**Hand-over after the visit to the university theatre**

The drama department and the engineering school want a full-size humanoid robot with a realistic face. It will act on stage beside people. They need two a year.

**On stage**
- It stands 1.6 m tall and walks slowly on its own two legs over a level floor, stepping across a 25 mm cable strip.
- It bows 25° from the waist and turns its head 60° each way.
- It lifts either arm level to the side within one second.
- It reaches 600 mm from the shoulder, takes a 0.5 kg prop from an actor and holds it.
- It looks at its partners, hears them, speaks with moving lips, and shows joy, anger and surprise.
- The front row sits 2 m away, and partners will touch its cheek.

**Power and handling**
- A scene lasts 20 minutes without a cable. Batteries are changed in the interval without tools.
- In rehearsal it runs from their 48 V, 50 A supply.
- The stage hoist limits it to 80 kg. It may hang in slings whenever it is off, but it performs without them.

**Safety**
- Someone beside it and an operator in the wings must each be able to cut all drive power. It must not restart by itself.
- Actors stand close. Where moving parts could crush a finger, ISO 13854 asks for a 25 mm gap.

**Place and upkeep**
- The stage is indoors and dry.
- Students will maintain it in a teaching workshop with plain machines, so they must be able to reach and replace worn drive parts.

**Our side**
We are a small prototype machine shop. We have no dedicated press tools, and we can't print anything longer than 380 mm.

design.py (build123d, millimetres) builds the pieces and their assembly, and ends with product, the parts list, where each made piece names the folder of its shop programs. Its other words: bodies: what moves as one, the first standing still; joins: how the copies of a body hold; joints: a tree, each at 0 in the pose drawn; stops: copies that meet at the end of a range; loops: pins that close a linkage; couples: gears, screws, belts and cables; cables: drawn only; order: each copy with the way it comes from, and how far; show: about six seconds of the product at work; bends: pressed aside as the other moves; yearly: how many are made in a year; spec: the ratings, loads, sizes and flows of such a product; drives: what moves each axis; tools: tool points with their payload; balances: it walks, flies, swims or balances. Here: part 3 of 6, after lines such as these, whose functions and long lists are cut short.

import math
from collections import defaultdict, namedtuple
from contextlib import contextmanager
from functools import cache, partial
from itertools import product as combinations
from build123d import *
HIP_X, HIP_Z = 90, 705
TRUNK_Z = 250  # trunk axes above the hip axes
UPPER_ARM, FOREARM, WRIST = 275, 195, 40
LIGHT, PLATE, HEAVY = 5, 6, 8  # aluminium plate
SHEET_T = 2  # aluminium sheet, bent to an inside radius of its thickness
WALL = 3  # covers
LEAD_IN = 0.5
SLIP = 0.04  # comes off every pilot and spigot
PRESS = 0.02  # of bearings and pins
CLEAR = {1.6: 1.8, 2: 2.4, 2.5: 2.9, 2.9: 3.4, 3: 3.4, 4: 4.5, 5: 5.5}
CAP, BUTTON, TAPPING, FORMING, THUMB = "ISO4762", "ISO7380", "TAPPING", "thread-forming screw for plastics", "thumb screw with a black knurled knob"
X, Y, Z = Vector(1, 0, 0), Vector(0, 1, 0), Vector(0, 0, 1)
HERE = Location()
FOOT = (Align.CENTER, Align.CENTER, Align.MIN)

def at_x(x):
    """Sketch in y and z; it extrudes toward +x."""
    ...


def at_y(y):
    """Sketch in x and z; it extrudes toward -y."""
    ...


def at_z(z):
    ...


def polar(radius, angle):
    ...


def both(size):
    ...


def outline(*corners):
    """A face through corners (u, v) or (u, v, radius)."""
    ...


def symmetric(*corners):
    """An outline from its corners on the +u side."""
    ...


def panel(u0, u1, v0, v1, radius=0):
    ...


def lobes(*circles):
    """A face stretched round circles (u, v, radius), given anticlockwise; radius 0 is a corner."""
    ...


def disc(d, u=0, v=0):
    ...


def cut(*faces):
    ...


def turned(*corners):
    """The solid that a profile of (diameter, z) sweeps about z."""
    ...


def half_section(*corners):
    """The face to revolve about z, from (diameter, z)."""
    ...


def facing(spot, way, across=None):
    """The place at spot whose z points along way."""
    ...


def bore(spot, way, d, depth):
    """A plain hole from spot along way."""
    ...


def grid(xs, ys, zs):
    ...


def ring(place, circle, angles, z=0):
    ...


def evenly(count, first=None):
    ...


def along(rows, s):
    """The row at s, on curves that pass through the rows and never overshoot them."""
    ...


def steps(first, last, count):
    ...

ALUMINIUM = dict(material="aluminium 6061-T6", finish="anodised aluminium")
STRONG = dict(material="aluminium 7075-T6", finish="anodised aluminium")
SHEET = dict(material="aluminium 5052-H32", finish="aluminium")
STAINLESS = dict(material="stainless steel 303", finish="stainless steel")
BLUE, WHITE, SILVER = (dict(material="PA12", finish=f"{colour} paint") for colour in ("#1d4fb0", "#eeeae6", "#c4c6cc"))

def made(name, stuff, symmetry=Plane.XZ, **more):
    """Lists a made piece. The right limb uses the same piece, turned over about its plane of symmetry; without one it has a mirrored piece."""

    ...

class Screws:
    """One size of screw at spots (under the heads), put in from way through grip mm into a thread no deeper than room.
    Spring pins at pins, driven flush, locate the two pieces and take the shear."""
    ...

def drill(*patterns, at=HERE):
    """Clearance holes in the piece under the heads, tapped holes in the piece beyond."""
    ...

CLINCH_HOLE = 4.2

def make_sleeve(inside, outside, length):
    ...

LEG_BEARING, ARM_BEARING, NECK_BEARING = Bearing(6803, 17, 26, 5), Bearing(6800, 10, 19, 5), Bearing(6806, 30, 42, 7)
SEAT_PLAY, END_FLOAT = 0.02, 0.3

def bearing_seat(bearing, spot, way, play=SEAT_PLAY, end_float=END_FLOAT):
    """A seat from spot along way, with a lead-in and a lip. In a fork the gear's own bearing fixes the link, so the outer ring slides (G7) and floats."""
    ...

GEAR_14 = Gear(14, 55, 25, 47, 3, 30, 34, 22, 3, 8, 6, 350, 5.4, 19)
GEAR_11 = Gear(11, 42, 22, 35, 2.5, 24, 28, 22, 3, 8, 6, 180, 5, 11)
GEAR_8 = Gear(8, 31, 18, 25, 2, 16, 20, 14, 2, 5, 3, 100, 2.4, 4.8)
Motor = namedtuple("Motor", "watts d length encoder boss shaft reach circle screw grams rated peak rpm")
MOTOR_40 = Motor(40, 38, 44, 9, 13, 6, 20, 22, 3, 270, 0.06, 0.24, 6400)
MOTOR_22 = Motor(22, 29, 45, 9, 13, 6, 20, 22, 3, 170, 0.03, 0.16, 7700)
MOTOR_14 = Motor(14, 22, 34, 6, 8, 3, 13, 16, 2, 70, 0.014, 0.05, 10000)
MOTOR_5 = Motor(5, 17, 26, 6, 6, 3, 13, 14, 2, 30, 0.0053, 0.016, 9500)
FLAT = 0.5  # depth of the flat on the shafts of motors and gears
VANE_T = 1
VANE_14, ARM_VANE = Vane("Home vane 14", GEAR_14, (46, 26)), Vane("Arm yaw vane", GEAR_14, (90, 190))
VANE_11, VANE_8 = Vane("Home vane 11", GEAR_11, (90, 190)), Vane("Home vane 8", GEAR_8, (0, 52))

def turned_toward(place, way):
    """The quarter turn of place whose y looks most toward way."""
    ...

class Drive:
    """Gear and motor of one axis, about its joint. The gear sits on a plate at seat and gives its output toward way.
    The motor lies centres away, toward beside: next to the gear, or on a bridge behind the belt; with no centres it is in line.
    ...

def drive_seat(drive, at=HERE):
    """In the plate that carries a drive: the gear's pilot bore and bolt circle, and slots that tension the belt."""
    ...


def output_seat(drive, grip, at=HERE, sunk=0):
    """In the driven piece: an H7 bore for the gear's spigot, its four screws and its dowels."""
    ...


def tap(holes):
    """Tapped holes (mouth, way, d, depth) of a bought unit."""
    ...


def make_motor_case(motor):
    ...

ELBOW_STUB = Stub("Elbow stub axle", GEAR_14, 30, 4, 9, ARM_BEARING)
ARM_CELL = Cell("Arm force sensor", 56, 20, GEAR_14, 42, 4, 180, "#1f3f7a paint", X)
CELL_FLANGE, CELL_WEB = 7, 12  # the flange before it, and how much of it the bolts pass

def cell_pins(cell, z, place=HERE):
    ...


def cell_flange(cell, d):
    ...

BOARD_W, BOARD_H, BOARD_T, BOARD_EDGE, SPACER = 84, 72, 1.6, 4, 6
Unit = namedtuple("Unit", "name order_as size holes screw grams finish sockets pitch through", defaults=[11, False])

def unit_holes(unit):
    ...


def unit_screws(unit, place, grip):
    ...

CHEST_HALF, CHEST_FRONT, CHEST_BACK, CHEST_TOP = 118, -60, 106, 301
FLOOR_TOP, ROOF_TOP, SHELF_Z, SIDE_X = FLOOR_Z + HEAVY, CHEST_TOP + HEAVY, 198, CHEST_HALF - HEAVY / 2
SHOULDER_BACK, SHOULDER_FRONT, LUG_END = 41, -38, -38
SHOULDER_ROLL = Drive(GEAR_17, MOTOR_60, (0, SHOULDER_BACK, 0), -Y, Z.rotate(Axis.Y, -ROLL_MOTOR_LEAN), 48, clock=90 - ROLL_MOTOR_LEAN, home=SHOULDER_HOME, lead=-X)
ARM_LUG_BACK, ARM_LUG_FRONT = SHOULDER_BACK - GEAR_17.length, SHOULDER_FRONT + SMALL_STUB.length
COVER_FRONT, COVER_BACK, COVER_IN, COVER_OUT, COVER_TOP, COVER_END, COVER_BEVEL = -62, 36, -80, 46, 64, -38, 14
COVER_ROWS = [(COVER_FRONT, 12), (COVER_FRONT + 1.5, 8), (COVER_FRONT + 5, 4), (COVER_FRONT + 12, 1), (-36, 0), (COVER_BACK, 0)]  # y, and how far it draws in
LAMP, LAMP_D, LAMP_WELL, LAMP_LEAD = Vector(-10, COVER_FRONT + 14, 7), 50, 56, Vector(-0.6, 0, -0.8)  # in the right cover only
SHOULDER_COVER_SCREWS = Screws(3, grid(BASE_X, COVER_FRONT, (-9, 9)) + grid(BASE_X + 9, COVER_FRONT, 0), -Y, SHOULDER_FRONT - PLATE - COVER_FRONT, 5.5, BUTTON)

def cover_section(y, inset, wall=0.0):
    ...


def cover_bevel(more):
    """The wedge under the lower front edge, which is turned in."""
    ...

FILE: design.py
def shoulder_cover(lamp):
    """A cap over the front and the top; the arm rises behind it."""
    with BuildPart() as cover:
        loft([cover_section(y, inset) for y, inset in COVER_ROWS], ruled=True)
        hollow = loft([cover_section(y + WALL * min(1, inset / 6 + (y > 0)), inset, WALL) for y, inset in COVER_ROWS], ruled=True, mode=Mode.PRIVATE)
        add([cover_bevel(0), hollow - cover_bevel(1.4 * WALL)], mode=Mode.SUBTRACT)
        with BuildSketch(at_z(0)):
            add(outline((60, -40), (60, 60), (-34, 60), (-34, COVER_BACK - 2), (-4, COVER_BACK - 6, 20), (20, -38, 14)))
        extrude(amount=80, both=True, mode=Mode.SUBTRACT)
        for spot in SHOULDER_COVER_SCREWS.spots:
            add(Solid.make_cylinder(4.5, SHOULDER_COVER_SCREWS.grip - 1, Plane(spot + Y, z_dir=Y)))
        if lamp:
            add(Solid.make_cylinder(LAMP_WELL / 2 + WALL, LAMP.Y - COVER_FRONT + WALL - 1, Plane(LAMP + Y * WALL, z_dir=-Y)))
            bore(LAMP, -Y, LAMP_WELL, 20)
            bore(LAMP - Y * 2, LAMP_LEAD, 3.4, LAMP_WELL / 2 + 2 * WALL)
        drill(SHOULDER_COVER_SCREWS)
    return cover.part


@made("Shoulder cover", BLUE, None)
def make_shoulder_cover():
    return shoulder_cover(False)


@made("Shoulder cover right", BLUE)
def make_shoulder_cover_right():
    return mirror(shoulder_cover(True), Plane.YZ)


def make_lamp():
    with BuildPart() as lamp:
        revolve(half_section((0, 0), (LAMP_D, 0), (LAMP_D, 3), (36, 3), (35, 4.5), (29, 4.5), (28, 3), (14, 3), (11, 5), (0, 5.5)), Axis.Z)
    return lamp.part


# ---------------------------------------------------------------- upper arm, about the shoulder
ARM_D, ARM_SEAT, CUP_TOP, CUP_FLOOR = 74, -110, LUG_END - PLATE, 10
ARM_YAW = Drive(GEAR_14, MOTOR_40, (0, 0, ARM_SEAT), -Z, X, plate=CUP_FLOOR, home=-90, vane=ARM_VANE)
ARM_LUG_SCREWS = Screws(4, grid(both(14), (-22, 7), CUP_TOP), -Z, PLATE, kind=BUTTON)
ARM_CUP_SCREWS = Screws(3, ring(HERE, ARM_D - 7, (0, 60, 120, 180, 270), LUG_END), Z, PLATE, kind=BUTTON, pins=ring(HERE, ARM_D - 7, (30, 150), LUG_END))


@made("Shoulder lug", STRONG, Plane.YZ)
def make_shoulder_lug():
    with BuildPart() as lug:
        with BuildSketch(at_y(ARM_LUG_BACK)):
            add(lobes((0, 0, 21), (-21, LUG_END, 0), (21, LUG_END, 0)))
        extrude(amount=ARM_LUG_BACK - ARM_LUG_FRONT)
        output_seat(SHOULDER_ROLL, ARM_LUG_BACK - ARM_LUG_FRONT)
        drill(ARM_LUG_SCREWS)
    return lug.part


def cup_lid(d, lug_screws, cup_screws):
    with BuildPart() as lid:
        with BuildSketch(at_z(CUP_TOP)):
            Circle(d / 2)
        extrude(amount=PLATE)
        drill(lug_screws, cup_screws)
    return lid.part


def motor_cup(drive, d, cup_screws):
    """Holds a motor in line with its gear; the wall has a hole for the motor's cable."""
    seat, pilot, hollow = drive.place.position.Z, drive.gear.pilot, d - 14
    recess = seat + drive.plate - drive.motor_screws.grip
    with BuildPart() as cup:
        revolve(half_section((hollow, CUP_TOP), (d, CUP_TOP), (d, seat + 2), (d - 4, seat), (pilot + 1, seat), (pilot, seat + LEAD_IN), (pilot, recess), (drive.motor.boss, recess), (drive.motor.boss, seat + drive.plate), (hollow, seat + drive.plate)), Axis.Z)
        drill(cup_screws, drive.housing, drive.motor_screws, drive.sensor_screw)
        bore((0, d / 2, CUP_TOP - 8), -Y, 10, 10)
    return cup.part


@made("Upper arm lid", ALUMINIUM, Plane.YZ)
def make_upper_arm_lid():
    return cup_lid(ARM_D, ARM_LUG_SCREWS, ARM_CUP_SCREWS)


@made("Upper arm cup", ALUMINIUM, Plane.YZ)
def make_upper_arm_cup():
    return motor_cup(ARM_YAW, ARM_D, ARM_CUP_SCREWS)


@made("Arm sensor flange", ALUMINIUM)
def make_arm_sensor_flange():
    return cell_flange(ARM_CELL, 70)


AT_ELBOW = Pos(0, 0, -UPPER_ARM)
ELBOW_HALF, ELBOW_DEEP = 27, 31
ELBOW_TOP = ARM_SEAT - GEAR_14.length - VANE_T - CELL_FLANGE - ARM_CELL.high
ELBOW = Drive(GEAR_14, MOTOR_22, (ELBOW_HALF, 0, 0), -X, Z, 68, home=-42, vane=VANE_14)
ELBOW_TOP_SCREWS = Screws(4, ring(HERE, ARM_CELL.circle, evenly(4), ELBOW_TOP - HEAVY), -Z, HEAVY, 6.5, BUTTON, pins=cell_pins(ARM_CELL, ELBOW_TOP - HEAVY))
ELBOW_GUARD_END, ELBOW_CLIP = ELBOW_TOP - 54, facing((ELBOW_HALF + PLATE, 20, -186), X, Z)


def elbow_screws(side):
    x = side * (ELBOW_HALF + PLATE)
    return Screws(3, grid(x, (-22, 0, 22), ELBOW_TOP - HEAVY / 2) + grid(x, PLATE / 2 - ELBOW_DEEP, (ELBOW_TOP - 18, ELBOW_GUARD_END + 8)), X * side, PLATE, kind=BUTTON)


@made("Elbow top plate", ALUMINIUM)
def make_elbow_top_plate():
    with BuildPart() as plate:
        with BuildSketch(at_z(ELBOW_TOP - HEAVY)):
            add(panel(-ELBOW_HALF, ELBOW_HALF, -ELBOW_DEEP, ELBOW_DEEP))
        extrude(amount=HEAVY)
        drill(ELBOW_TOP_SCREWS, elbow_screws(1), elbow_screws(-1))
    return plate.part


@made("Elbow guard", ALUMINIUM, Plane.YZ)
def make_elbow_guard():
    with BuildPart() as guard:
        with BuildSketch(at_y(PLATE - ELBOW_DEEP)):
            add(panel(-ELBOW_HALF, ELBOW_HALF, ELBOW_GUARD_END, ELBOW_TOP - HEAVY - 0.5))
        extrude(amount=PLATE)
        drill(elbow_screws(1), elbow_screws(-1))
    return guard.part


@made("Elbow outer plate", ALUMINIUM, at_x(ELBOW_HALF + PLATE / 2))
def make_elbow_outer_plate():
    with BuildPart() as plate:
        with BuildSketch(at_x(ELBOW_HALF)):
            add(lobes((0, -UPPER_ARM, ELBOW_DEEP), (ELBOW_DEEP - 3, ELBOW_TOP - 3, 3), (3 - ELBOW_DEEP, ELBOW_TOP - 3, 3)))
        extrude(amount=PLATE)
        drive_seat(ELBOW, AT_ELBOW)
        drill(elbow_screws(1))
    return plate.part


@made("Elbow inner plate", ALUMINIUM)
def make_elbow_inner_plate():
    with BuildPart() as plate:
        with BuildSketch(at_x(-ELBOW_HALF - PLATE)):
            add(symmetric((12, -UPPER_ARM - 18, 12), (ELBOW_DEEP, ELBOW_GUARD_END - 10, 20), (ELBOW_DEEP, ELBOW_TOP, 3)))
            cut(panel(-14, 14, -UPPER_ARM + 26, ELBOW_TOP - 20, 8))
        extrude(amount=PLATE)
        bearing_seat(ARM_BEARING, (-ELBOW_HALF, 0, -UPPER_ARM), -X)
        drill(elbow_screws(-1))
        for spot in elbow_screws(-1).spots[3:]:  # for the other arm's guard
            bore((spot.X, -spot.Y, spot.Z), X, CLEAR[3], PLATE)
    return plate.part


# ---------------------------------------------------------------- forearm, about the elbow
FOREARM_D, FOREARM_SEAT = 60, -96
ELBOW_OUT, ELBOW_IN = ELBOW_HALF - GEAR_14.length - VANE_T, ELBOW_STUB.length - ELBOW_HALF
WRIST_TWIST = Drive(GEAR_11, MOTOR_14, (0, 0, FOREARM_SEAT), -Z, X, plate=CUP_FLOOR, home=-90, vane=VANE_11)
ELBOW_LUG_SCREWS = Screws(3, grid((ELBOW_IN + 5, ELBOW_OUT - 5), both(11), CUP_TOP), -Z, PLATE, kind=BUTTON)
FOREARM_CUP_SCREWS = Screws(3, ring(HERE, FOREARM_D - 7, evenly(4), LUG_END), Z, PLATE, kind=BUTTON, pins=ring(HERE, FOREARM_D - 7, (0, 180), LUG_END))
AT_WRIST = Pos(0, 0, -FOREARM)
WRIST_TOP, WRIST_OUT, WRIST_IN, WRIST_HALF = FOREARM_SEAT - GEAR_11.length - VANE_T, 14, -19, 18
WRIST_PITCH = Drive(GEAR_8, MOTOR_5, (WRIST_OUT, 0, 0), -X, Z, 42, LIGHT, screws=4, home=0, vane=VANE_8)
WRIST_SCREWS = [Screws(2.5, grid(x, both(13), WRIST_TOP - PLATE / 2), way, LIGHT) for x, way in ((WRIST_OUT + LIGHT, X), (WRIST_IN - LIGHT, -X))]


@made("Elbow lug", STRONG)
def make_elbow_lug():
    with BuildPart() as lug:
        with BuildSketch(at_x(ELBOW_IN)):
            add(lobes((0, 0, 16), (-15, LUG_END, 0), (15, LUG_END, 0)))
        extrude(amount=ELBOW_OUT - ELBOW_IN)
        output_seat(ELBOW, ELBOW_OUT - ELBOW_IN)
        drill(ELBOW_LUG_SCREWS)
    return lug.part


@made("Forearm lid", ALUMINIUM)
def make_forearm_lid():
    return cup_lid(FOREARM_D, ELBOW_LUG_SCREWS, FOREARM_CUP_SCREWS)


@made("Forearm cup", ALUMINIUM, Plane.YZ)
def make_forearm_cup():
    return motor_cup(WRIST_TWIST, FOREARM_D, FOREARM_CUP_SCREWS)


@made("Wrist top plate", ALUMINIUM)
def make_wrist_top_plate():
    with BuildPart() as plate:
        with BuildSketch(at_z(WRIST_TOP - PLATE)):
            add(panel(WRIST_IN, WRIST_OUT, -WRIST_HALF, WRIST_HALF))
        extrude(amount=PLATE)
        output_seat(WRIST_TWIST, PLATE)
        drill(*WRIST_SCREWS)
    return plate.part


@made("Wrist outer plate", ALUMINIUM, at_x(WRIST_OUT + LIGHT / 2))
def make_wrist_outer_plate():
    with BuildPart() as plate:
        with BuildSketch(at_x(WRIST_OUT)):
            add(lobes((0, -FOREARM, WRIST_HALF), (WRIST_HALF - 5, WRIST_TOP - 5, 5), (5 - WRIST_HALF, WRIST_TOP - 5, 5)))
        extrude(amount=LIGHT)
        drive_seat(WRIST_PITCH, AT_WRIST)
        drill(WRIST_SCREWS[0])
    return plate.part


@made("Wrist guard", ALUMINIUM)
def make_wrist_guard():
    with BuildPart() as guard:
        with BuildSketch(at_x(WRIST_IN - LIGHT)):
            add(lobes((0, 36 - FOREARM, 14), (WRIST_HALF - 2, WRIST_TOP - 2, 2), (2 - WRIST_HALF, WRIST_TOP - 2, 2)))
            cut(panel(-8, 8, 34 - FOREARM, WRIST_TOP - 14, 6))
        extrude(amount=LIGHT)
        drill(WRIST_SCREWS[1])
    return guard.part


# ---------------------------------------------------------------- wrist link, about the first bend
AT_HAND = Pos(0, 0, -WRIST)
LINK_HALF, LINK_THICK = 10, 9
WRIST_ROLL = Drive(GEAR_8, MOTOR_5, (0, LINK_HALF + VANE_T + GEAR_8.length, 0), -Y, -Z, 28, LIGHT, screws=4, clock=90, home=-90, vane=VANE_8, lead=X)


@made("Wrist link", STRONG)
def make_wrist_link():
    face = WRIST_OUT - GEAR_8.length - VANE_T
    with BuildPart() as link:
        with BuildSketch(at_y(LINK_HALF)):
            add(outline((face, 10), (face - LINK_THICK, 10, 3), (face - LINK_THICK, -WRIST - 11, 9), (11, -WRIST - 11, 9), (11, 11 - WRIST, 9), (face, 14 - WRIST, 4)))
        extrude(amount=2 * LINK_HALF)
        output_seat(WRIST_PITCH, LINK_THICK)
        output_seat(WRIST_ROLL, 2 * LINK_HALF, AT_HAND)
    return link.part


# ---------------------------------------------------------------- hand, about the second bend; the palm faces -x
PALM_X, HAND_HALF, CHEEK, KNUCKLE_Z = 9, 32.5, 4, -84
PALM_EDGE, PALM_MIDDLE = LINK_HALF + VANE_T + GEAR_8.length, PALM_X + LIGHT / 2
FINGER_GEARHEAD = 31
FINGER_MOTOR = Motor(2, 13, FINGER_GEARHEAD + 27, 6, 6, 4, 13, 9.5, 1.6, 45, 0.35, 0.53, 30)  # 64 long with gearhead and encoder; 12,000 rpm at the brushes
# Each finger motor spans the hand, one above the other: the side of its cheek, and its height
FINGER_DRIVES = {"index": (-1, -67), "fingers": (1, -53)}
THUMB_AT = Vector(-1, -25, -32)
THUMB_PLACE = turned_toward(Pos(THUMB_AT), X)
FINGER_W, FINGER_T, FINGER_PITCH, LAP, LONG_LAP, HUB_R = 12, 13, 16, 8, 11, 5
FINGER_YS = [0.5 - HAND_HALF + k * FINGER_PITCH for k in range(4)]  # index first
PROXIMAL, MIDDLE, TIP = 36, 25, 22
SHAFT_D, SHAFT_END, PIN_D, LINK_PIN, RUNNING = 4, 2.5, 2.2, 3, 0.1
PIN_RUNS = PIN_D + RUNNING
LINK_T, LINK_W, ROD_T, CRANK_T, PLAY, PIN_EYE = 1.5, 5, 2, 4, 0.3, 3.2
# The coupling link's ends, which give it an arm of 5 to 7.5 mm on the outer joint; and the cranks' pins
ANCHOR, TENDON_PIN, THROW = polar(7.5, -60), polar(7.5, 205), polar(8, 225)
CRANK_Y, ON_FLAT = HAND_HALF + CHEEK + 2, SHAFT_D / 2 - FLAT + 3  # the second is the top of a set screw on a motor's flat
CHEEK_TOP, CHEEK_END, PALM_END = -46, KNUCKLE_Z - 14, KNUCKLE_Z - 10
PALM_SCREWS = Screws(2.5, grid(PALM_MIDDLE, PALM_EDGE + LIGHT, (-24, -36)), Y, LIGHT)
CHEEK_SCREWS = {side: Screws(2.5, grid(PALM_MIDDLE, side * (HAND_HALF + CHEEK), (-60, -90)), Y * side, CHEEK) for side in both(1)}
POST_SCREWS = Screws(2, grid(PALM_X + LIGHT, 0.75 * FINGER_W, (-1.5, 5)), X, LIGHT, 3)  # about a finger's root
THUMB_SCREWS = Screws(2, grid(PALM_X + LIGHT, (THUMB_AT.Y - 4.5, THUMB_AT.Y + 4.5), THUMB_AT.Z - LIGHT / 2), X, LIGHT, 3.5)
PALM_COVER_X = -9
PALM_COVER_SCREWS = Screws(2, grid(PALM_COVER_X - SHEET_T, both(HAND_HALF + CHEEK / 2), (-49.5, -72)), -X, SHEET_T, 3)
HAND_CLIP = facing((PALM_X + LIGHT, 17, -27), X, Z)
THUMB_KNUCKLE, THUMB_T, THUMB_DROP = (-29, -7), 8, 50
# The hand is zeroed by opening it at a low current until each knuckle's crank, and the thumb, meets its stop pin
STOP_D, STOP_LENGTH = 3, 10
CRANK_STOP = Vector(*THROW) + Vector(*polar(PIN_EYE + STOP_D / 2, 295)) + Vector(0, KNUCKLE_Z)
THUMB_STOP = THUMB_AT + Vector(THUMB_T / 2 + STOP_D / 2, -9, 0)


def finger_motor_screws(place, grip):
    return Screws(FINGER_MOTOR.screw, ring(place, FINGER_MOTOR.circle, (90, 270), -grip), -Plane(place).z_dir, grip, 2.1 if grip == CHEEK else 3.1)


def finger_motor_place(side, z):
    return turned_toward(facing((0, side * HAND_HALF, z), -Y * side), X)


def make_finger_motor():
    with BuildPart() as case:
        add(make_motor_case(FINGER_MOTOR))
        with Locations((0, 0, FINGER_GEARHEAD)):
            add(make_sleeve(FINGER_MOTOR.d - 0.6, FINGER_MOTOR.d + 1, 0.5), mode=Mode.SUBTRACT)
    return case.part


@made("Hand drive plate", ALUMINIUM, at_y(PALM_EDGE + LIGHT / 2))
def make_hand_drive_plate():
    with BuildPart() as plate:
        with BuildSketch(at_y(PALM_EDGE + LIGHT)):
            add(lobes((0, 0, 17), (-19, 6, 4), (-19, -6, 4), (0, -WRIST_ROLL.centres - 2, 11), (PALM_MIDDLE + 0.5, -37, 4)))
        extrude(amount=LIGHT)
        drive_seat(WRIST_ROLL)
        drill(PALM_SCREWS)
    return plate.part


@made("Palm", ALUMINIUM, at_x(PALM_MIDDLE))
def make_palm():
    with BuildPart() as palm:
        with BuildSketch(at_x(PALM_X)):
            add(outline((-HAND_HALF, PALM_END), (HAND_HALF, PALM_END), (HAND_HALF, -45), (PALM_EDGE, -45, 3), (PALM_EDGE, -19), (-14, -19, 4), (-18, -6, 3), (-HAND_HALF, -6, 6)))
            cut(panel(-10, 7, -40, -24, 4))  # cable way
            cut(*(panel(side * HAND_HALF - 8, side * HAND_HALF + 8, z - 3.5, z + 3.5, 3.2) for side, z in ((-side, z) for side, z in FINGER_DRIVES.values())))  # for the plug at each motor's tail
        extrude(amount=LIGHT)
        drill(PALM_SCREWS, *CHEEK_SCREWS.values(), THUMB_SCREWS)
        for y in FINGER_YS:
            drill(POST_SCREWS, at=Pos(0, y, KNUCKLE_Z))
    return palm.part

@made("Hand cheek", ALUMINIUM, at_y(CHEEK / 2 + HAND_HALF))
def make_hand_cheek():
    """It has a seat for either motor."""
    heights, back = [z for _, z in FINGER_DRIVES.values()], PALM_X + LIGHT + 1
    with BuildPart() as cheek:
        with BuildSketch(at_y(HAND_HALF + CHEEK)):
            add(outline((PALM_COVER_X, CHEEK_TOP, 1), (PALM_COVER_X, CHEEK_END, 5), (back, CHEEK_END, 7), (back, CHEEK_TOP, 2)))
            cut(*(disc(FINGER_MOTOR.boss, 0, z) for z in heights), disc(SHAFT_D + RUNNING, 0, KNUCKLE_Z), disc(STOP_D - PRESS, CRANK_STOP.X, CRANK_STOP.Y))
        extrude(amount=CHEEK)
        drill(CHEEK_SCREWS[1], PALM_COVER_SCREWS, *(finger_motor_screws(finger_motor_place(1, z), CHEEK) for z in heights))
    return cheek.part


@made("Palm cover", SHEET, at_x(PALM_COVER_X - SHEET_T / 2))
def make_palm_cover():
    """Its heel rises beside the thumb."""
    half, heel, notch = HAND_HALF + CHEEK + 1, -24, -8
    with BuildPart() as cover:
        with BuildSketch(at_x(PALM_COVER_X)):
            add(outline((-half, -75.5, 3), (half, -75.5, 3), (half, CHEEK_TOP, 3), (PALM_EDGE - 1, CHEEK_TOP + 3, 4), (PALM_EDGE - 1, heel, 12), (notch, heel, 12), (notch, CHEEK_TOP, 8), (-half, CHEEK_TOP, 3)))
        extrude(amount=-SHEET_T)
        drill(PALM_COVER_SCREWS)
    return cover.part


@made("Thumb mount", ALUMINIUM, at_y(THUMB_AT.Y))
def make_thumb_mount():
    with BuildPart() as mount:
        with BuildSketch(at_z(THUMB_AT.Z - LIGHT)):
            add(panel(THUMB_AT.X - 8, PALM_X, THUMB_AT.Y - 12.5, THUMB_AT.Y + 12.5, 1))
            cut(disc(FINGER_MOTOR.boss, THUMB_AT.X, THUMB_AT.Y), *(disc(STOP_D - PRESS, THUMB_STOP.X, y) for y in (THUMB_STOP.Y, 2 * THUMB_AT.Y - THUMB_STOP.Y)))  # a pin hole for each hand
        extrude(amount=LIGHT)
        drill(THUMB_SCREWS, finger_motor_screws(THUMB_PLACE, LIGHT))
    return mount.part


@made("Thumb base", ALUMINIUM, Plane.YZ)
def make_thumb_base():
    """About the thumb motor's shaft, with the hub's top on z = 0."""
    (y, z), hub = THUMB_KNUCKLE, 6
    with BuildPart() as base:
        with BuildSketch(at_x(-THUMB_T / 2)):
            add(outline((5.5, 0), (y - 6, 0, 6), (y - 6, z - 6, 5), (y + 5, z - 6, 4), (y + 7, -hub, 3.5), (5.5, -hub)))
        extrude(amount=THUMB_T)
        bore((0, 0, 0), -Z, SHAFT_D, hub)
        bore((0, 5.5, -hub / 2), -Y, 2, 5.5)
        bore((-THUMB_T / 2, y, z), X, 2, THUMB_T)
    return base.part


def lap(y0, y1, z0, z1):
    add(Solid.make_box(2 * FINGER_T, y1 - y0, z1 - z0, Plane((-FINGER_T, y0, z0))), mode=Mode.SUBTRACT)


@made("Knuckle post", ALUMINIUM, at_y(0.75 * FINGER_W))
def make_knuckle_post():
    """Screwed to the palm in the lap of each finger: it bears the knuckle shaft and the pin of that finger's link.."""
    foot = PALM_END - KNUCKLE_Z
    with BuildPart() as post:
        with BuildSketch(at_y(FINGER_W)):
            add(outline((PALM_X, foot), (PALM_X, 8), (-HUB_R, 8, 7), (-HUB_R, foot, 9)))
            cut(disc(SHAFT_D + RUNNING), disc(LINK_PIN, *ANCHOR))
        extrude(amount=FINGER_W / 2)
        drill(POST_SCREWS)
    return post.part


@made("Proximal phalanx", ALUMINIUM, Plane.YZ)
def make_proximal_phalanx():
    """Finger pieces hang from their upper joint and are y = 0 to FINGER_W wide."""
    half = FINGER_T / 2
    with BuildPart() as bone:
        with BuildSketch(at_y(FINGER_W)):
            add(symmetric((half, -PROXIMAL - half, half - 0.1), (half, -LONG_LAP, 6), (HUB_R, -6, 6), (HUB_R, HUB_R, HUB_R - 0.1)))
            cut(disc(SHAFT_D), disc(PIN_RUNS, 0, -PROXIMAL))
        extrude(amount=FINGER_W)
        lap(FINGER_W / 2 - PLAY, FINGER_W, -LONG_LAP, LONG_LAP)
        lap(FINGER_W / 2 - PLAY, FINGER_W, -2 * PROXIMAL, LONG_LAP - PROXIMAL)
        bore((-HUB_R, FINGER_W / 4, 0), X, 2, 2 * HUB_R)
    return bone.part


@made("Middle phalanx", ALUMINIUM, None)
def make_middle_phalanx():
    half = FINGER_T / 2
    with BuildPart() as bone:
        with BuildSketch(at_y(FINGER_W)):
            add(symmetric((half - 0.5, -MIDDLE - half + 0.5, half - 0.7), (half, -LAP, 20), (half, 0)))
            add(lobes((0, 0, half), (*TENDON_PIN, PIN_EYE), (0, -2 * LAP, 4)))  # a lug for the link's pin
            cut(disc(PIN_D), disc(CLEAR[2], 0, -MIDDLE), disc(LINK_PIN, *TENDON_PIN))
        extrude(amount=FINGER_W)
        lap(0, FINGER_W / 2, -LAP, LAP)
        lap(0, FINGER_W / 2, -2 * MIDDLE, LAP - 1 - MIDDLE)
    return bone.part


@made("Middle phalanx right", ALUMINIUM)
def make_middle_phalanx_right():
    return mirror(make_middle_phalanx(), Plane.YZ)


@made("Fingertip", ALUMINIUM, Plane.YZ)
def make_fingertip():
    with BuildPart() as bone:
        with BuildSketch(at_y(FINGER_W)):
            add(lobes((0, 0, 6), (0, 4.5 - TIP, 4.5)))
            cut(disc(2))
        extrude(amount=FINGER_W)
        lap(FINGER_W / 2, FINGER_W, 1 - LAP, LAP)
    return bone.part


@made("Finger link", dict(material="stainless steel 304", finish="stainless steel"), at_y(LINK_T / 2))
def make_finger_link():
    """Curls the outer phalanges as the knuckle bends. It is straight, so that it is only pulled or pushed."""
    ends = ANCHOR, (TENDON_PIN[0], TENDON_PIN[1] - PROXIMAL)
    with BuildPart() as link:
        with BuildSketch(at_y(LINK_T)):
            add([lobes(*((*end, LINK_W / 2) for end in ends)), *(disc(2 * PIN_EYE, *end) for end in ends)])
            cut(*(disc(LINK_PIN + RUNNING, *end) for end in ends))
        extrude(amount=LINK_T)
    return link.part


def finger_rod(drive):
    ends = [(0, 0), (0, KNUCKLE_Z - FINGER_DRIVES[drive][1])]
    with BuildPart() as rod:
        with BuildSketch(at_y(ROD_T)):
            add(lobes(*((*end, PIN_EYE) for end in ends)))
            cut(*(disc(LINK_PIN + RUNNING, *end) for end in ends))
        extrude(amount=ROD_T)
    return rod.part


@made("Finger rod", SHEET, at_y(ROD_T / 2))
def make_finger_rod():
    return finger_rod("fingers")


@made("Index rod", SHEET, at_y(ROD_T / 2))
def make_index_rod():
    return finger_rod("index")


@made("Finger crank", ALUMINIUM, at_y(CRANK_T / 2))
def make_finger_crank():
    with BuildPart() as crank:
        with BuildSketch(at_y(CRANK_T)):
            add(lobes((0, 0, HUB_R), (*THROW, PIN_EYE)))
            cut(disc(SHAFT_D), disc(LINK_PIN, *THROW))
        extrude(amount=CRANK_T)
        bore((HUB_R, CRANK_T / 2, 0), -X, 2, HUB_R)
    return crank.part


def headed_pin(hole, length):
    d, head = hole + PRESS, hole + 1.4
    with BuildPart() as pin:
        revolve(half_section((0, -length), (d - 0.4, -length), (d, 0.4 - length), (d, 0), (head, 0), (head, 0.7), (0, 0.7)), Axis.Z)
    return pin.part


@made("Short pin", STAINLESS)
def make_short_pin():
    return headed_pin(LINK_PIN, 6)


@made("Long pin", STAINLESS)
def make_long_pin():
    return headed_pin(PIN_D, 11)


SHAFT_REACH, SHAFT_STEP, JOURNAL = CRANK_Y + CRANK_T, FINGER_PITCH - HAND_HALF - 1, 5
SPOT_D, SPOT_DEEP = 2.05, 0.85


def spot_holes(fingers, crank):
    """The tips of the set screws stand in these, so that fingers and crank can't slip."""
    for z in (*(y + FINGER_W / 4 for y in fingers), crank * (CRANK_Y + CRANK_T / 2)):
        add(turned((0, 0), (SPOT_D, 0), (SPOT_D, SPOT_DEEP), (0, SPOT_DEEP + 0.3 * SPOT_D)).moved(facing((SHAFT_D / 2, 0, z), -X)), mode=Mode.SUBTRACT)


@made("Knuckle shaft", STAINLESS)
def make_knuckle_shaft():
    """Turns three fingers; its thin end runs in the index finger's sleeve. Along z."""
    end, thin = SHAFT_STEP - JOURNAL, SHAFT_END - SLIP
    with BuildPart() as shaft:
        revolve(half_section((0, end), (thin - 0.6, end), (thin, end + 0.3), (thin, SHAFT_STEP), (SHAFT_D, SHAFT_STEP), (SHAFT_D, SHAFT_REACH - 0.3), (SHAFT_D - 0.6, SHAFT_REACH), (0, SHAFT_REACH)), Axis.Z)
        spot_holes(FINGER_YS[1:], 1)
    return shaft.part


@made("Index sleeve", dict(material="phosphor bronze", finish="bronze"))
def make_index_sleeve():
    top = SHAFT_STEP - PLAY
    with BuildPart() as sleeve:
        revolve(half_section((0, -SHAFT_REACH), (SHAFT_D - 0.6, -SHAFT_REACH), (SHAFT_D, 0.3 - SHAFT_REACH), (SHAFT_D, top), (SHAFT_END, top), (SHAFT_END, top - JOURNAL - 0.7), (0, top - JOURNAL - 1.45)), Axis.Z)
        spot_holes(FINGER_YS[:1], -1)
    return sleeve.part


def make_rod(d, length):
    with BuildPart() as rod:
        Cylinder(d / 2, length)
    return rod.part


# ================================================================ neck and head
# ---------------------------------------------------------------- hobby servos: the output is on z, the lugs lie on z = 0
Servo = namedtuple("Servo", "name order_as nose long wide below above lugs holes rows lug screw horn horn_d circle horn_screw grams rated peak speed")
NECK_SERVO = Servo("Neck servo", "robot servo 6 V 2.9 N m with metal horn and idler", 10, 40, 20, 27, 10, 54, 48, (-5, 5), 2.5, 3, 16, 18, 13, 2, 68, 2, 2.9, 350)
FACE_SERVO = Servo("Face servo", "micro servo 6 V 0.35 N m with metal gears and horn", 6, 23, 12, 16, 5, 32, 28, (0,), 1.5, 2, 11.5, 12, 8, 1.6, 13, 0.2, 0.35, 400)
JAW_SERVO = Servo("Jaw servo", "low-profile mini servo 6 V 1.2 N m with metal gears and horn", 7.5, 35, 15, 16, 7, 47, 42, (0,), 2, 2, 11.5, 14, 10, 2, 32, 0.8, 1.2, 400)
EYE_SERVO = Servo("Eye servo", "sub-micro servo 6 V 0.04 N m with metal horn", 4, 14, 7, 8, 3, 21, 18, (0,), 1, 1.6, 7.5, 8, 4.6, 1.6, 2.5, 0.02, 0.04, 500)
HORN_T, HORN_ARM, IDLER = 2.5, 11, -32
STOPPER_D, STOPPER_HIGH, STOPPER_EYE = 3.4, 4, 1.2


def servo_centre(servo):
    return servo.long / 2 - servo.nose


def servo_holes(servo):
    return [(servo_centre(servo) + u, v) for u in both(servo.holes / 2) for v in servo.rows]


def servo_screws(servo, place, kind=CAP):
    return Screws(servo.screw, [(place * Pos(u, v, servo.lug)).position for u, v in servo_holes(servo)], Plane(place).z_dir, servo.lug, 2.3 * servo.screw if kind == FORMING else PLATE if servo is NECK_SERVO else 3, kind)


def servo_window(servo, place, depth, kind=CAP, room=0.4, corner=0.5):
    with BuildSketch() as window:
        with Locations((servo_centre(servo), 0)):
            RectangleRounded(servo.long + room, servo.wide + room, corner)
        with Locations(servo_holes(servo)):
            Circle((0.75 if kind == FORMING else 1) * servo.screw / 2)
    extrude(Plane(place) * window.sketch, depth, -Plane(place).z_dir, mode=Mode.SUBTRACT)


def horn_screws(servo, place, grip, rear=False):
    z, way = (IDLER - grip, -1) if rear else (servo.horn + grip, 1)
    return Screws(servo.horn_screw, ring(place, servo.circle, evenly(4) if servo is NECK_SERVO else (0, 180), z), Plane(place).z_dir * way, grip, HORN_T)


def horn_holes(servo):
    angles = evenly(4) if servo is NECK_SERVO else (0, 180)
    return [(p, way, servo.horn_screw, HORN_T) for z, way in ((servo.horn, -Z), (IDLER, Z))[: 1 + (servo is NECK_SERVO)] for p in ring(HERE, servo.circle, angles, z)]


def servo_lead(servo):
    """Where its lead leaves the bottom of the case."""
    return facing((0 if servo is FACE_SERVO else servo.long / 2, 0, -servo.below), -Z)


def make_servo_case(servo):
    with BuildPart() as case:
        with BuildSketch(at_z(-servo.below)):
            with Locations((servo_centre(servo), 0)):
                RectangleRounded(servo.long, servo.wide, 0.8)
        extrude(amount=servo.below + servo.above)
        with BuildSketch():
            with Locations((servo_centre(servo), 0)):
                RectangleRounded(servo.lugs, servo.wide - 1, 0.8)
            with Locations(servo_holes(servo)):
                Circle(CLEAR[servo.screw] / 2, mode=Mode.SUBTRACT)
        extrude(amount=servo.lug)
        Cylinder(servo.wide / 2 - 1, servo.horn - HORN_T - 0.5, align=FOOT)
        bore((0, 0, servo.horn), -Z, servo.wide / 3 + 0.1, 60 if servo is NECK_SERVO else servo.horn)
    return case.part


def make_servo_horn(servo, arm=False):
    """The output shaft with a round horn, or with an arm toward +y whose stopper clamps the pull wires by a set screw."""
    low = IDLER if servo is NECK_SERVO else 0.1
    with BuildPart() as horn:
        with BuildSketch(at_z(low)):
            Circle(servo.wide / 6)
        extrude(amount=servo.horn - low)
        with BuildSketch(at_z(servo.horn - HORN_T), *[at_z(IDLER)][: servo is NECK_SERVO]):
            add(lobes((0, 0, 3.2), (0, HORN_ARM, 1.8)) if arm else disc(servo.horn_d))
        extrude(amount=HORN_T)
        if arm:
            for v in (HORN_ARM - 2.5, HORN_ARM - 5):
                bore((0, v, servo.horn), -Z, 1, HORN_T)
            with Locations((0, HORN_ARM, servo.horn)):
                Cylinder(STOPPER_D / 2, STOPPER_HIGH, align=FOOT)
            bore((-STOPPER_D, HORN_ARM, servo.horn + STOPPER_EYE), X, 1.4, 2 * STOPPER_D)
            with BuildSketch(Plane((0, HORN_ARM, servo.horn + STOPPER_HIGH))):
                RegularPolygon(0.45, 6, major_radius=False)
            extrude(amount=-1, mode=Mode.SUBTRACT)
        else:
            tap(horn_holes(servo))
    return horn.part


# ---------------------------------------------------------------- bent brackets
def folded(plane, *corners, t=SHEET_T, wide=100):
    """Sheet bent along corners (u, v) of its outer face, which turn left; the faces are then trimmed to shape."""
    spots = [Vector(*c) for c in corners]
    left = [(b - a).normalized().rotate(Axis.Z, 90) * t for a, b in zip(spots, spots[1:])]
    inner = [spots[0] + left[0], *(p + a + b for p, a, b in zip(spots[1:], left, left[1:])), spots[-1] + left[-1]]
    rim = lambda line, radius: [(p.X, p.Y, radius if 0 < k < len(line) - 1 else 0) for k, p in enumerate(line)]
    return extrude(plane * outline(*rim(spots, 2 * t), *rim(inner, t)[::-1]), wide / 2, both=True, mode=Mode.PRIVATE)


def trim(plane, face):
    extrude(plane * face, 200, both=True, mode=Mode.INTERSECT)


# ---------------------------------------------------------------- neck: yaw, pitch, roll and pitch, stacked; each link about its axis
# The neck stands on a hub in a ball bearing in the chest's roof
NECK_POSTS, NECK_PLATE_Z = grid(both(15), (-25, 42), CHEST_TOP), CHEST_TOP - SPACER - LIGHT
NECK_PLATE_SCREWS = Screws(3, [p - Z * (SPACER + LIGHT) for p in NECK_POSTS], -Z, LIGHT, 3.5)
NECK_YAW = facing((0, 0, NECK_PLATE_Z - NECK_SERVO.lug), Z, Y)
NECK_YAW_SCREWS = Screws(3, [(NECK_YAW * Pos(u, v, 0)).position for u, v in servo_holes(NECK_SERVO)], -Z, NECK_SERVO.lug, PLATE)
YAW_HORN, HUB_HIGH, HUB_WEB = NECK_YAW * Rot(0, 0, 45), 11, 5.5
NECK_BASE = NECK_YAW.position.Z + NECK_SERVO.horn + HUB_HIGH
HUB_SCREWS = Screws(2, horn_screws(NECK_SERVO, YAW_HORN, HUB_WEB).spots, Z, HUB_WEB, HORN_T, sunk=HUB_HIGH - HUB_WEB, well=HUB_HIGH - HUB_WEB)
STAND_HIGH, STAND_SEAT, STAND_FOOT, FORK_HIGH = 19, 14, 4, 26  # a stand holds a servo; a fork sits on its two horns
NECK_SEAT = facing((STAND_SEAT, 0, 0), X, Y)
STAGE = STAND_HIGH + FORK_HIGH
HEAD_Z = HIP_Z + TRUNK_Z + NECK_BASE + STAND_HIGH + 2 * STAGE  # of the top pitch axis, above the floor


def stack_screws(z, grip):
    """Into the hub, or through a fork into its clinch nuts."""
    return Screws(3, ring(HERE, NECK_SERVO.circle, evenly(4), z), Z, grip, 6)


@made("Neck servo plate", ALUMINIUM)
def make_neck_servo_plate():
    with BuildPart() as plate:
        with BuildSketch(at_z(NECK_PLATE_Z)):
            add(panel(-20, 20, -30, 47, 5))
        extrude(amount=LIGHT)
        servo_window(NECK_SERVO, Pos(0, 0, NECK_SERVO.lug + LIGHT) * NECK_YAW, LIGHT, room=1, corner=2.2)
        drill(NECK_PLATE_SCREWS)
    return plate.part


@made("Neck hub", ALUMINIUM)
def make_neck_hub():
    """It stands on the servo's horn, at z = 0."""
    journal, shoulder, collar = NECK_BEARING.bore - SEAT_PLAY, HUB_HIGH + ROOF_TOP - NECK_BASE, NECK_BEARING.bore + 2.5
    with BuildPart() as hub:
        revolve(half_section((0, 0), (journal - 1, 0), (journal, LEAD_IN), (journal, shoulder), (collar, shoulder), (collar, HUB_HIGH - LEAD_IN), (collar - 1, HUB_HIGH), (0, HUB_HIGH)), Axis.Z)
        drill(HUB_SCREWS, stack_screws(NECK_BASE + STAND_FOOT, STAND_FOOT), at=Pos(0, 0, HUB_HIGH - NECK_BASE))
    return hub.part


@made("Neck stand", ALUMINIUM)
def make_neck_stand():
    """Milled from the solid: its frame bears the crossing servo's peak torque at a fifth of its yield."""
    with BuildPart() as stand:
        with BuildSketch(at_x(STAND_SEAT)):
            add(outline((-20, -STAND_HIGH), (19, -STAND_HIGH), (24, -14, 7), (40, -14, 3), (40, 13, 3), (-20, 13, 3)))
        extrude(amount=-PLATE)
        with BuildSketch(at_x(STAND_SEAT)):
            add(panel(-20, 19, -STAND_HIGH, STAND_FOOT - STAND_HIGH))
        extrude(amount=-STAND_SEAT - 10)
        servo_window(NECK_SERVO, NECK_SEAT, PLATE, room=1.6, corner=3.2)
        drill(stack_screws(STAND_FOOT - STAND_HIGH, STAND_FOOT))
    return stand.part


@made("Neck fork", SHEET)
def make_neck_fork():
    right, left = STAND_SEAT + NECK_SERVO.horn + SHEET_T, STAND_SEAT + IDLER - SHEET_T
    with BuildPart() as fork:
        add(folded(Plane.XZ, (right, -12), (right, FORK_HIGH), (left, FORK_HIGH), (left, -12)))
        trim(Plane.YZ, symmetric((10.5, -10.5, 10), (14.5, 20, 20), (14.5, 40)))
        drill(horn_screws(NECK_SERVO, NECK_SEAT, SHEET_T), horn_screws(NECK_SERVO, NECK_SEAT, SHEET_T, True))
        for spot in ring(HERE, NECK_SERVO.circle, evenly(4), FORK_HIGH):
            bore(spot, -Z, CLINCH_HOLE, SHEET_T)
    return fork.part


# ---------------------------------------------------------------- head frame; heights are above the floor, as on the standing robot
ON_HEAD = Pos(0, 0, -HEAD_Z)
FRAME_LOW, FRAME_HIGH, FRAME_FRONT, FRAME_BACK, FRAME_HALF = HEAD_Z + FORK_HIGH, 1499, -36, 47, 20
RACK_HALF, RACK_ROWS, RACK_COLUMNS = 24, (15.5, 31.5), (-12, 22)
LOWER_RACK, UPPER_RACK = FRAME_LOW + SHEET_T, FRAME_HIGH
EYE_X, EYE_Y, EYE_Z, EYE_R = 33, -63, 1467, 16
EYE_DECK = EYE_Z - EYE_R - 5.5 - FACE_SERVO.horn
EYE_DECK_SCREWS = Screws(2, grid(both(14), FRAME_FRONT - SHEET_T, EYE_DECK - 14), -Y, SHEET_T, 3)
UPPER_RACK_SCREWS = Screws(2, grid(both(9), (-20, 12), UPPER_RACK + SHEET_T), Z, SHEET_T, 3)
GUM_SCREWS = Screws(2.9, grid(0, (-66, -50), EYE_DECK), Z, SHEET_T, 8, TAPPING)
SKULL_SCREWS = Screws(3, grid(both(9), -77, 1488), -Y, FRAME_FRONT + 77, 4)
SKULL_NUTS = [facing((p.X, FRAME_FRONT + SHEET_T, p.Z), Y) for p in SKULL_SCREWS.spots]
TAB_Y, TAB_HALF, TAB_W, TAB_Z = 46, 44, 18, LOWER_RACK + 32  # two tabs of the lower rack carry the back of the skull
NAPE_SCREWS = Screws(3, grid(both(TAB_HALF - 7), TAB_Y + 12, TAB_Z), Y, 12, 4, well=12)
NAPE_NUTS = [facing((p.X, TAB_Y - SHEET_T, p.Z), -Y) for p in NAPE_SCREWS.spots]
SPEAKER = Unit("Speaker", "loudspeaker 8 ohm 2 W in its box", (56, 30, 34), (28, 16), 3, 60, "black plastic", [(X, 1, 1)])
SPEAKER_PLACE = facing((0, FRAME_FRONT + SHEET_T, 1468.5), Y)
SERVO_BOARD = Unit("Servo board", "servo controller board, 32 channels, each with a resettable fuse (1 A; 3 A on four), RS232, 6 V 20 A, on its posts", (72, 52, 14), (28, 14), 3, 40, "green", [(X, 5, 1), (-X, 5, 1), (Y, 7, 1), (-Y, 8, 1)], 7, True)
SERVO_BOARD_PLACE = facing((0, FRAME_BACK, 1478), Y)
BOARD_NUTS = [facing((SERVO_BOARD_PLACE * Pos(hole[0] - Z * SHEET_T)).position, -Y) for hole in unit_holes(SERVO_BOARD)]
# A pull wire that must go round a bend runs in a PTFE liner. Its ends are bonded into a guide hole and into a stop before the servo's arm:
# x and height of the stops in the ears of the head frame, and in the fingers of the front skull
LINER_HOLE, EAR_HALF = 1.8, 50
FRAME_STOPS = {"smile": (39, 1448), "frown": (45, 1448), "upper lip": (39, 1442), "lower lip": (45, 1442)}
SKULL_STOPS = {"nose": (42, 1541), "upper lip": (42, 1523), "lower lip": (47, 1523)}


def rack_seats(z):
    """Eight places: lower row then upper, front then back, left then right. The rows' outputs lie at opposite ends."""
    offset = servo_centre(FACE_SERVO)
    return [facing((side * RACK_HALF, y + end * offset, z + high), X * side, -Y * end) for high, end in zip(RACK_ROWS, (1, -1)) for y in RACK_COLUMNS for side in (1, -1)]


JAW_Y, JAW_Z = -11, LOWER_RACK + RACK_ROWS[0]
JAW_SEAT, LIP_SEATS, BROW_SEATS = facing((RACK_HALF, JAW_Y, JAW_Z), X, Y), rack_seats(LOWER_RACK)[3:], rack_seats(UPPER_RACK)
EYE_PAN_SEAT = facing((EYE_X, EYE_Y, EYE_DECK), Z, -X)


def servo_rack(z, seats):
    with BuildPart() as rack:
        add(folded(Plane.XZ, (-RACK_HALF, z + 41), (-RACK_HALF, z), (RACK_HALF, z), (RACK_HALF, z + 41)))
        trim(Plane.YZ, outline((-30, z - 5), (18, z - 5), (18, z + 6.5, 0.6), (41, z + 6.5, 2), (41, z + 41, 3), (-30, z + 41, 3)))
        for seat in seats:
            servo_window(FACE_SERVO, seat, SHEET_T)
    return rack.part


@made("Lower servo rack", SHEET)
def make_lower_servo_rack():
    with BuildPart() as rack:
        add(servo_rack(LOWER_RACK, LIP_SEATS))
        for side in both(1):
            corners = (side * TAB_HALF, TAB_Y), (side * (RACK_HALF - SHEET_T), TAB_Y), (side * (RACK_HALF - SHEET_T), TAB_Y - 8)
            add(folded(at_z(TAB_Z), *corners[::side], wide=TAB_W))
        for nut in NAPE_NUTS:
            bore(nut.position, Y, CLINCH_HOLE, SHEET_T)
        servo_window(JAW_SERVO, JAW_SEAT, SHEET_T)
        bore((-RACK_HALF, JAW_Y, JAW_Z), X, PIN_D, SHEET_T)
        drill(stack_screws(LOWER_RACK + SHEET_T, 2 * SHEET_T))
    return rack.part


@made("Upper servo rack", SHEET)
def make_upper_servo_rack():
    with BuildPart() as rack:
        add(servo_rack(UPPER_RACK, BROW_SEATS))
        drill(UPPER_RACK_SCREWS)
    return rack.part


@made("Head frame", SHEET)
def make_head_frame():
    with BuildPart() as frame:
        add(folded(Plane.YZ, (FRAME_BACK, 1464), (FRAME_BACK, FRAME_HIGH), (FRAME_FRONT, FRAME_HIGH), (FRAME_FRONT, FRAME_LOW), (14, FRAME_LOW), wide=2 * EAR_HALF))
        trim(Plane.XZ, symmetric((FRAME_HALF, FRAME_LOW), (FRAME_HALF, 1437, 2), (EAR_HALF, 1437, 3), (EAR_HALF, 1453, 3), (FRAME_HALF, 1453, 2), (FRAME_HALF, FRAME_HIGH)))
        drill(stack_screws(LOWER_RACK + SHEET_T, 2 * SHEET_T), UPPER_RACK_SCREWS, EYE_DECK_SCREWS, unit_screws(SPEAKER, SPEAKER_PLACE, SHEET_T))
        bore((0, 0, FRAME_HIGH), -Z, 20, SHEET_T)  # a driver reaches the neck's four screws through this
        for nut in SKULL_NUTS + BOARD_NUTS:
            bore(nut.position, -Plane(nut).z_dir, CLINCH_HOLE, SHEET_T)
        for side, (x, z) in combinations(both(1), FRAME_STOPS.values()):
            bore((side * x, FRAME_FRONT, z), Y, LINER_HOLE, SHEET_T)
        bore(SPEAKER_PLACE.position, -Y, 16, SHEET_T)  # sound way
    return frame.part


@made("Eye deck", SHEET)
def make_eye_deck():
    with BuildPart() as deck:
        add(folded(Plane.YZ, (FRAME_FRONT, EYE_DECK - 19), (FRAME_FRONT, EYE_DECK), (-73, EYE_DECK)))
        trim(at_z(EYE_DECK), symmetric((37, -73, 3), (45, -65, 3), (45, -52, 3), (FRAME_HALF, -48, 3), (FRAME_HALF, -20)))
        for place in (EYE_PAN_SEAT, Pos(0, 2 * EYE_Y, 0) * Rot(0, 0, 180) * EYE_PAN_SEAT):
            servo_window(FACE_SERVO, place, SHEET_T)
        drill(EYE_DECK_SCREWS, GUM_SCREWS)
    return deck.part


# ---------------------------------------------------------------- eye, about its centre
EYE_TILT_SEAT = facing((1.5, 0, 0), X, Y)
YOKE_FOOT = EYE_DECK + FACE_SERVO.horn - EYE_Z
EYE_WALL, LENS_D, CAMERA_D, LENS_SEAT = 1.5, 13, 8, 3.6 - EYE_R
EYE_GAP, EYE_OPEN = 25, (-100, 75)  # the ball is open behind for its yoke: how wide, and between which angles from straight back
EYE_HORN = EYE_TILT_SEAT.position.X + EYE_SERVO.horn
EYE_SCREWS = horn_screws(EYE_SERVO, EYE_TILT_SEAT, 1.5)
YOKE_SCREWS = Screws(1.6, grid(both(FACE_SERVO.circle / 2), 0, YOKE_FOOT + SHEET_T), Z, SHEET_T, HORN_T)


@made("Eye yoke", dict(material="PA12", finish="black plastic"), None)
def make_eye_yoke():
    """Reaches round the back of the eyeball and holds the tilt servo inside it."""
    x = EYE_TILT_SEAT.position.X
    with BuildPart() as yoke:
        with BuildSketch(at_x(x - 3)):
            add(outline((-8, -5, 2), (14, -5, 1), (17.5, -4, 1), (17.5, -11, 4), (9, YOKE_FOOT + 4), (2.5, YOKE_FOOT + 3), (2.5, YOKE_FOOT), (13, YOKE_FOOT, 3), (21.5, -12, 5), (21.5, 3, 3), (12, 5, 3), (-8, 5, 2)))
        extrude(amount=3)
        with BuildSketch(at_z(YOKE_FOOT)):
            Circle(6.5)
        extrude(amount=SHEET_T)
        servo_window(EYE_SERVO, EYE_TILT_SEAT, 3, FORMING)
        drill(YOKE_SCREWS)
    return yoke.part


@made("Eye yoke right", dict(material="PA12", finish="black plastic"))
def make_eye_yoke_right():
    return mirror(make_eye_yoke(), Plane.YZ)


@made("Eye carrier", dict(material="resin", finish="black plastic"), Plane.XY)
def make_eye_carrier():
    """Screwed to the tilt servo's horn."""
    out = EYE_HORN + EYE_SCREWS.grip
    with BuildPart() as carrier:
        with BuildSketch():
            add(outline((3, LENS_SEAT), (6, LENS_SEAT), (out, -8), (out, 0), (EYE_HORN, 0), (EYE_HORN, -7), (6, -10), (3, -10)))
        extrude(amount=3, both=True)
        with BuildSketch(at_x(EYE_HORN)):
            Circle(4.5)
        extrude(amount=EYE_SCREWS.grip)
        with BuildSketch(at_y(-10)):
            Circle(6)
        extrude(amount=-10 - LENS_SEAT)
        bore((0, 0, 0), -Y, CAMERA_D, EYE_R)
        drill(EYE_SCREWS)
    return carrier.part


@made("Eyeball", dict(material="resin", finish="white plastic"), Plane.YZ)
def make_eyeball():
    """It fills the opening of the lids at every pan and tilt."""
    with BuildPart() as ball:
        Sphere(EYE_R, rotation=(90, 0, 0))
        Sphere(EYE_R - EYE_WALL, rotation=(90, 0, 0), mode=Mode.SUBTRACT)
        with BuildSketch(at_x(0)):
            add(outline((0, 0), *(polar(2 * EYE_R, a) for a in steps(*EYE_OPEN, 3))))
        extrude(amount=EYE_GAP / 2, both=True, mode=Mode.SUBTRACT)
        with BuildSketch(at_y(LENS_SEAT)):
            Circle(LENS_D / 2 + 1.2)
        extrude(amount=1.4)
        bore((0, 0, 0), -Y, CAMERA_D, EYE_R)
        bore((0, 2.4 - EYE_R, 0), -Y, LENS_D, 3)
    return ball.part


def make_camera():
    """Its dark lens is the iris."""
    with BuildPart() as camera:
        with BuildSketch(Plane.XZ):
            with BuildLine():
                Polyline((0, 9), (CAMERA_D / 2 - 0.05, 9), (CAMERA_D / 2 - 0.05, EYE_R - 2.4), (LENS_D / 2 - 0.05, EYE_R - 2.4), (LENS_D / 2 - 0.05, EYE_R - 1.5))
                RadiusArc((LENS_D / 2 - 0.05, EYE_R - 1.5), (0, EYE_R - 0.1), -EYE_R)
                Line((0, EYE_R - 0.1), (0, 9))
            make_face()
        revolve(axis=Axis.Z)
    return camera.part


# ---------------------------------------------------------------- the shape of head and neck
# height, half width, front, back, fullness of the face
HEAD_SHAPE = [
    (1255, 82, -61, 75, 2.2), (1285, 63, -54, 62, 2.1), (1310, 52, -49, 55, 2.1), (1335, 49, -48, 53, 2.1), (1350, 49, -52, 53, 2.0),
    (1357, 50, -63, 53, 1.85), (1363, 51, -82, 54, 1.75), (1370, 53, -90, 55, 1.8), (1382, 57, -92, 57, 1.95), (1396, 62, -92, 60, 2.1),
    (1412, 66, -92, 66, 2.3), (1432, 71, -89, 76, 2.7), (1450, 73, -86, 85, 2.85), (1467, 73, -85, 90, 2.75), (1487, 74, -89, 92, 2.7),
    (1510, 74, -88, 91, 2.5), (1535, 69, -80, 84, 2.35), (1555, 58, -66, 70, 2.2), (1570, 42, -46, 52, 2.1), (1579, 23, -22, 30, 2), (1583, 5, 0, 10, 2),
]
# height, how far the nose stands out, its half width
NOSE = [(1412, 0, 10), (1418, 1.5, 11), (1422, 10, 13), (1426, 18, 13.5), (1432, 21, 13.5), (1441, 17, 12), (1455, 9, 10), (1469, 3, 9), (1482, 0, 8)]
EAR_LINE, SEAM_Y, SKIN, SKULL_T, MOUTH_Z, CROWN = 5, 9, 2.8, 2, 1400, HEAD_SHAPE[-1][0]
FACE_LOW, FACE_HOLLOW = 1340, 0.8  # nose and lips are hollow by this share
JAWLINE = Plane((0, -56, 1350), z_dir=(0, -0.42, 1))  # the skin is moulded in three pieces, which are then seamed into one with the same gel
FLESH = dict(material="rubber", finish="#c8966e rubber")  # a polyurethane gel rubber as soft as flesh: 0.09 MPa doubles its length
RESIN = dict(material="resin", finish="#c9c47a plastic")


def bell(off, width):
    return math.exp(-((off / width) ** 2))


def face_front(x, z, y, inset, features):
    """Where the face lies at x and z, from y on the smooth head: sockets always, lids unless features is 0, nose and lips by the share features."""
    x = abs(x)
    stand, spread = along(NOSE, z)
    lips = math.exp(-((x / 25) ** 4)) * (7.5 * bell(z - MOUTH_Z - 7 + x * x / 160, 4.8) + 8.5 * bell(z - MOUTH_Z + 8.5 - x * x / 140, 5.5))
    y -= features * (stand * bell(x, spread) + 9 * bell(x - 17, 6.5) * bell(z - 1428, 6.5) + lips + 2 * bell(z - 1486, 6) * bell(x - 30, 28))
    y += 5 * bell(x - 27, 17) * bell(z - EYE_Z - 2, 11) - 2.5 * bell(x - 42, 15) * bell(z - 1438, 15) - 2.5 * bell(x, 18) * bell(z - 1371, 7)
    lid = (EYE_R + 0.6 + SKIN - inset) ** 2 - (x - EYE_X) ** 2 - (z - EYE_Z) ** 2
    if features and lid > 0:
        ball = EYE_Y - math.sqrt(lid)
        y = min(y, ball) - max(0, 3 - abs(y - ball)) ** 2 / 12
    return y


def head_sizes(z, inset):
    """Half width, and the depths before and behind the ears, inset from the skin."""
    reach = [(along(HEAD_SHAPE, z + inset * k), inset * math.sqrt(1 - k * k)) for k in steps(-1, 1, 8)]
    least = min if inset >= 0 else max
    return [max(least(sign * (row[c] - centre) - off for row, off in reach), 2) for c, sign, centre in ((0, 1, 0), (1, -1, EAR_LINE), (2, 1, EAR_LINE))]


def skin_front(x, z, inset=0, features=1):
    (half, front, _), n = head_sizes(z, inset), along(HEAD_SHAPE, z)[3]
    return face_front(x, z, EAR_LINE - front * (1 - (x / half) ** n) ** (1 / n), inset, features)


def head_section(z, inset, features):
    half, front, back = head_sizes(z, inset)
    fullness, points = along(HEAD_SHAPE, z)[3], []
    for u in steps(-1, 1, 84)[:-1] if features else steps(-1, 1, 44)[:-1]:
        c, s = polar(1, 180 * (0.4 * u + 0.6 * u**3))  # close together on the face
        n = fullness if c > 0 else 2.15
        r = (abs(c) ** n + abs(s) ** n) ** (-1 / n)
        x, y = half * r * s, EAR_LINE - (front if c > 0 else back) * r * c
        points.append(Vector(x, y + (face_front(x, z, y, inset, features) - y) * min(1, 3 * c) if c > 0 else y, z))
    return Wire([Edge.make_spline(points, periodic=True, parameters=list(range(len(points) + 1)))])
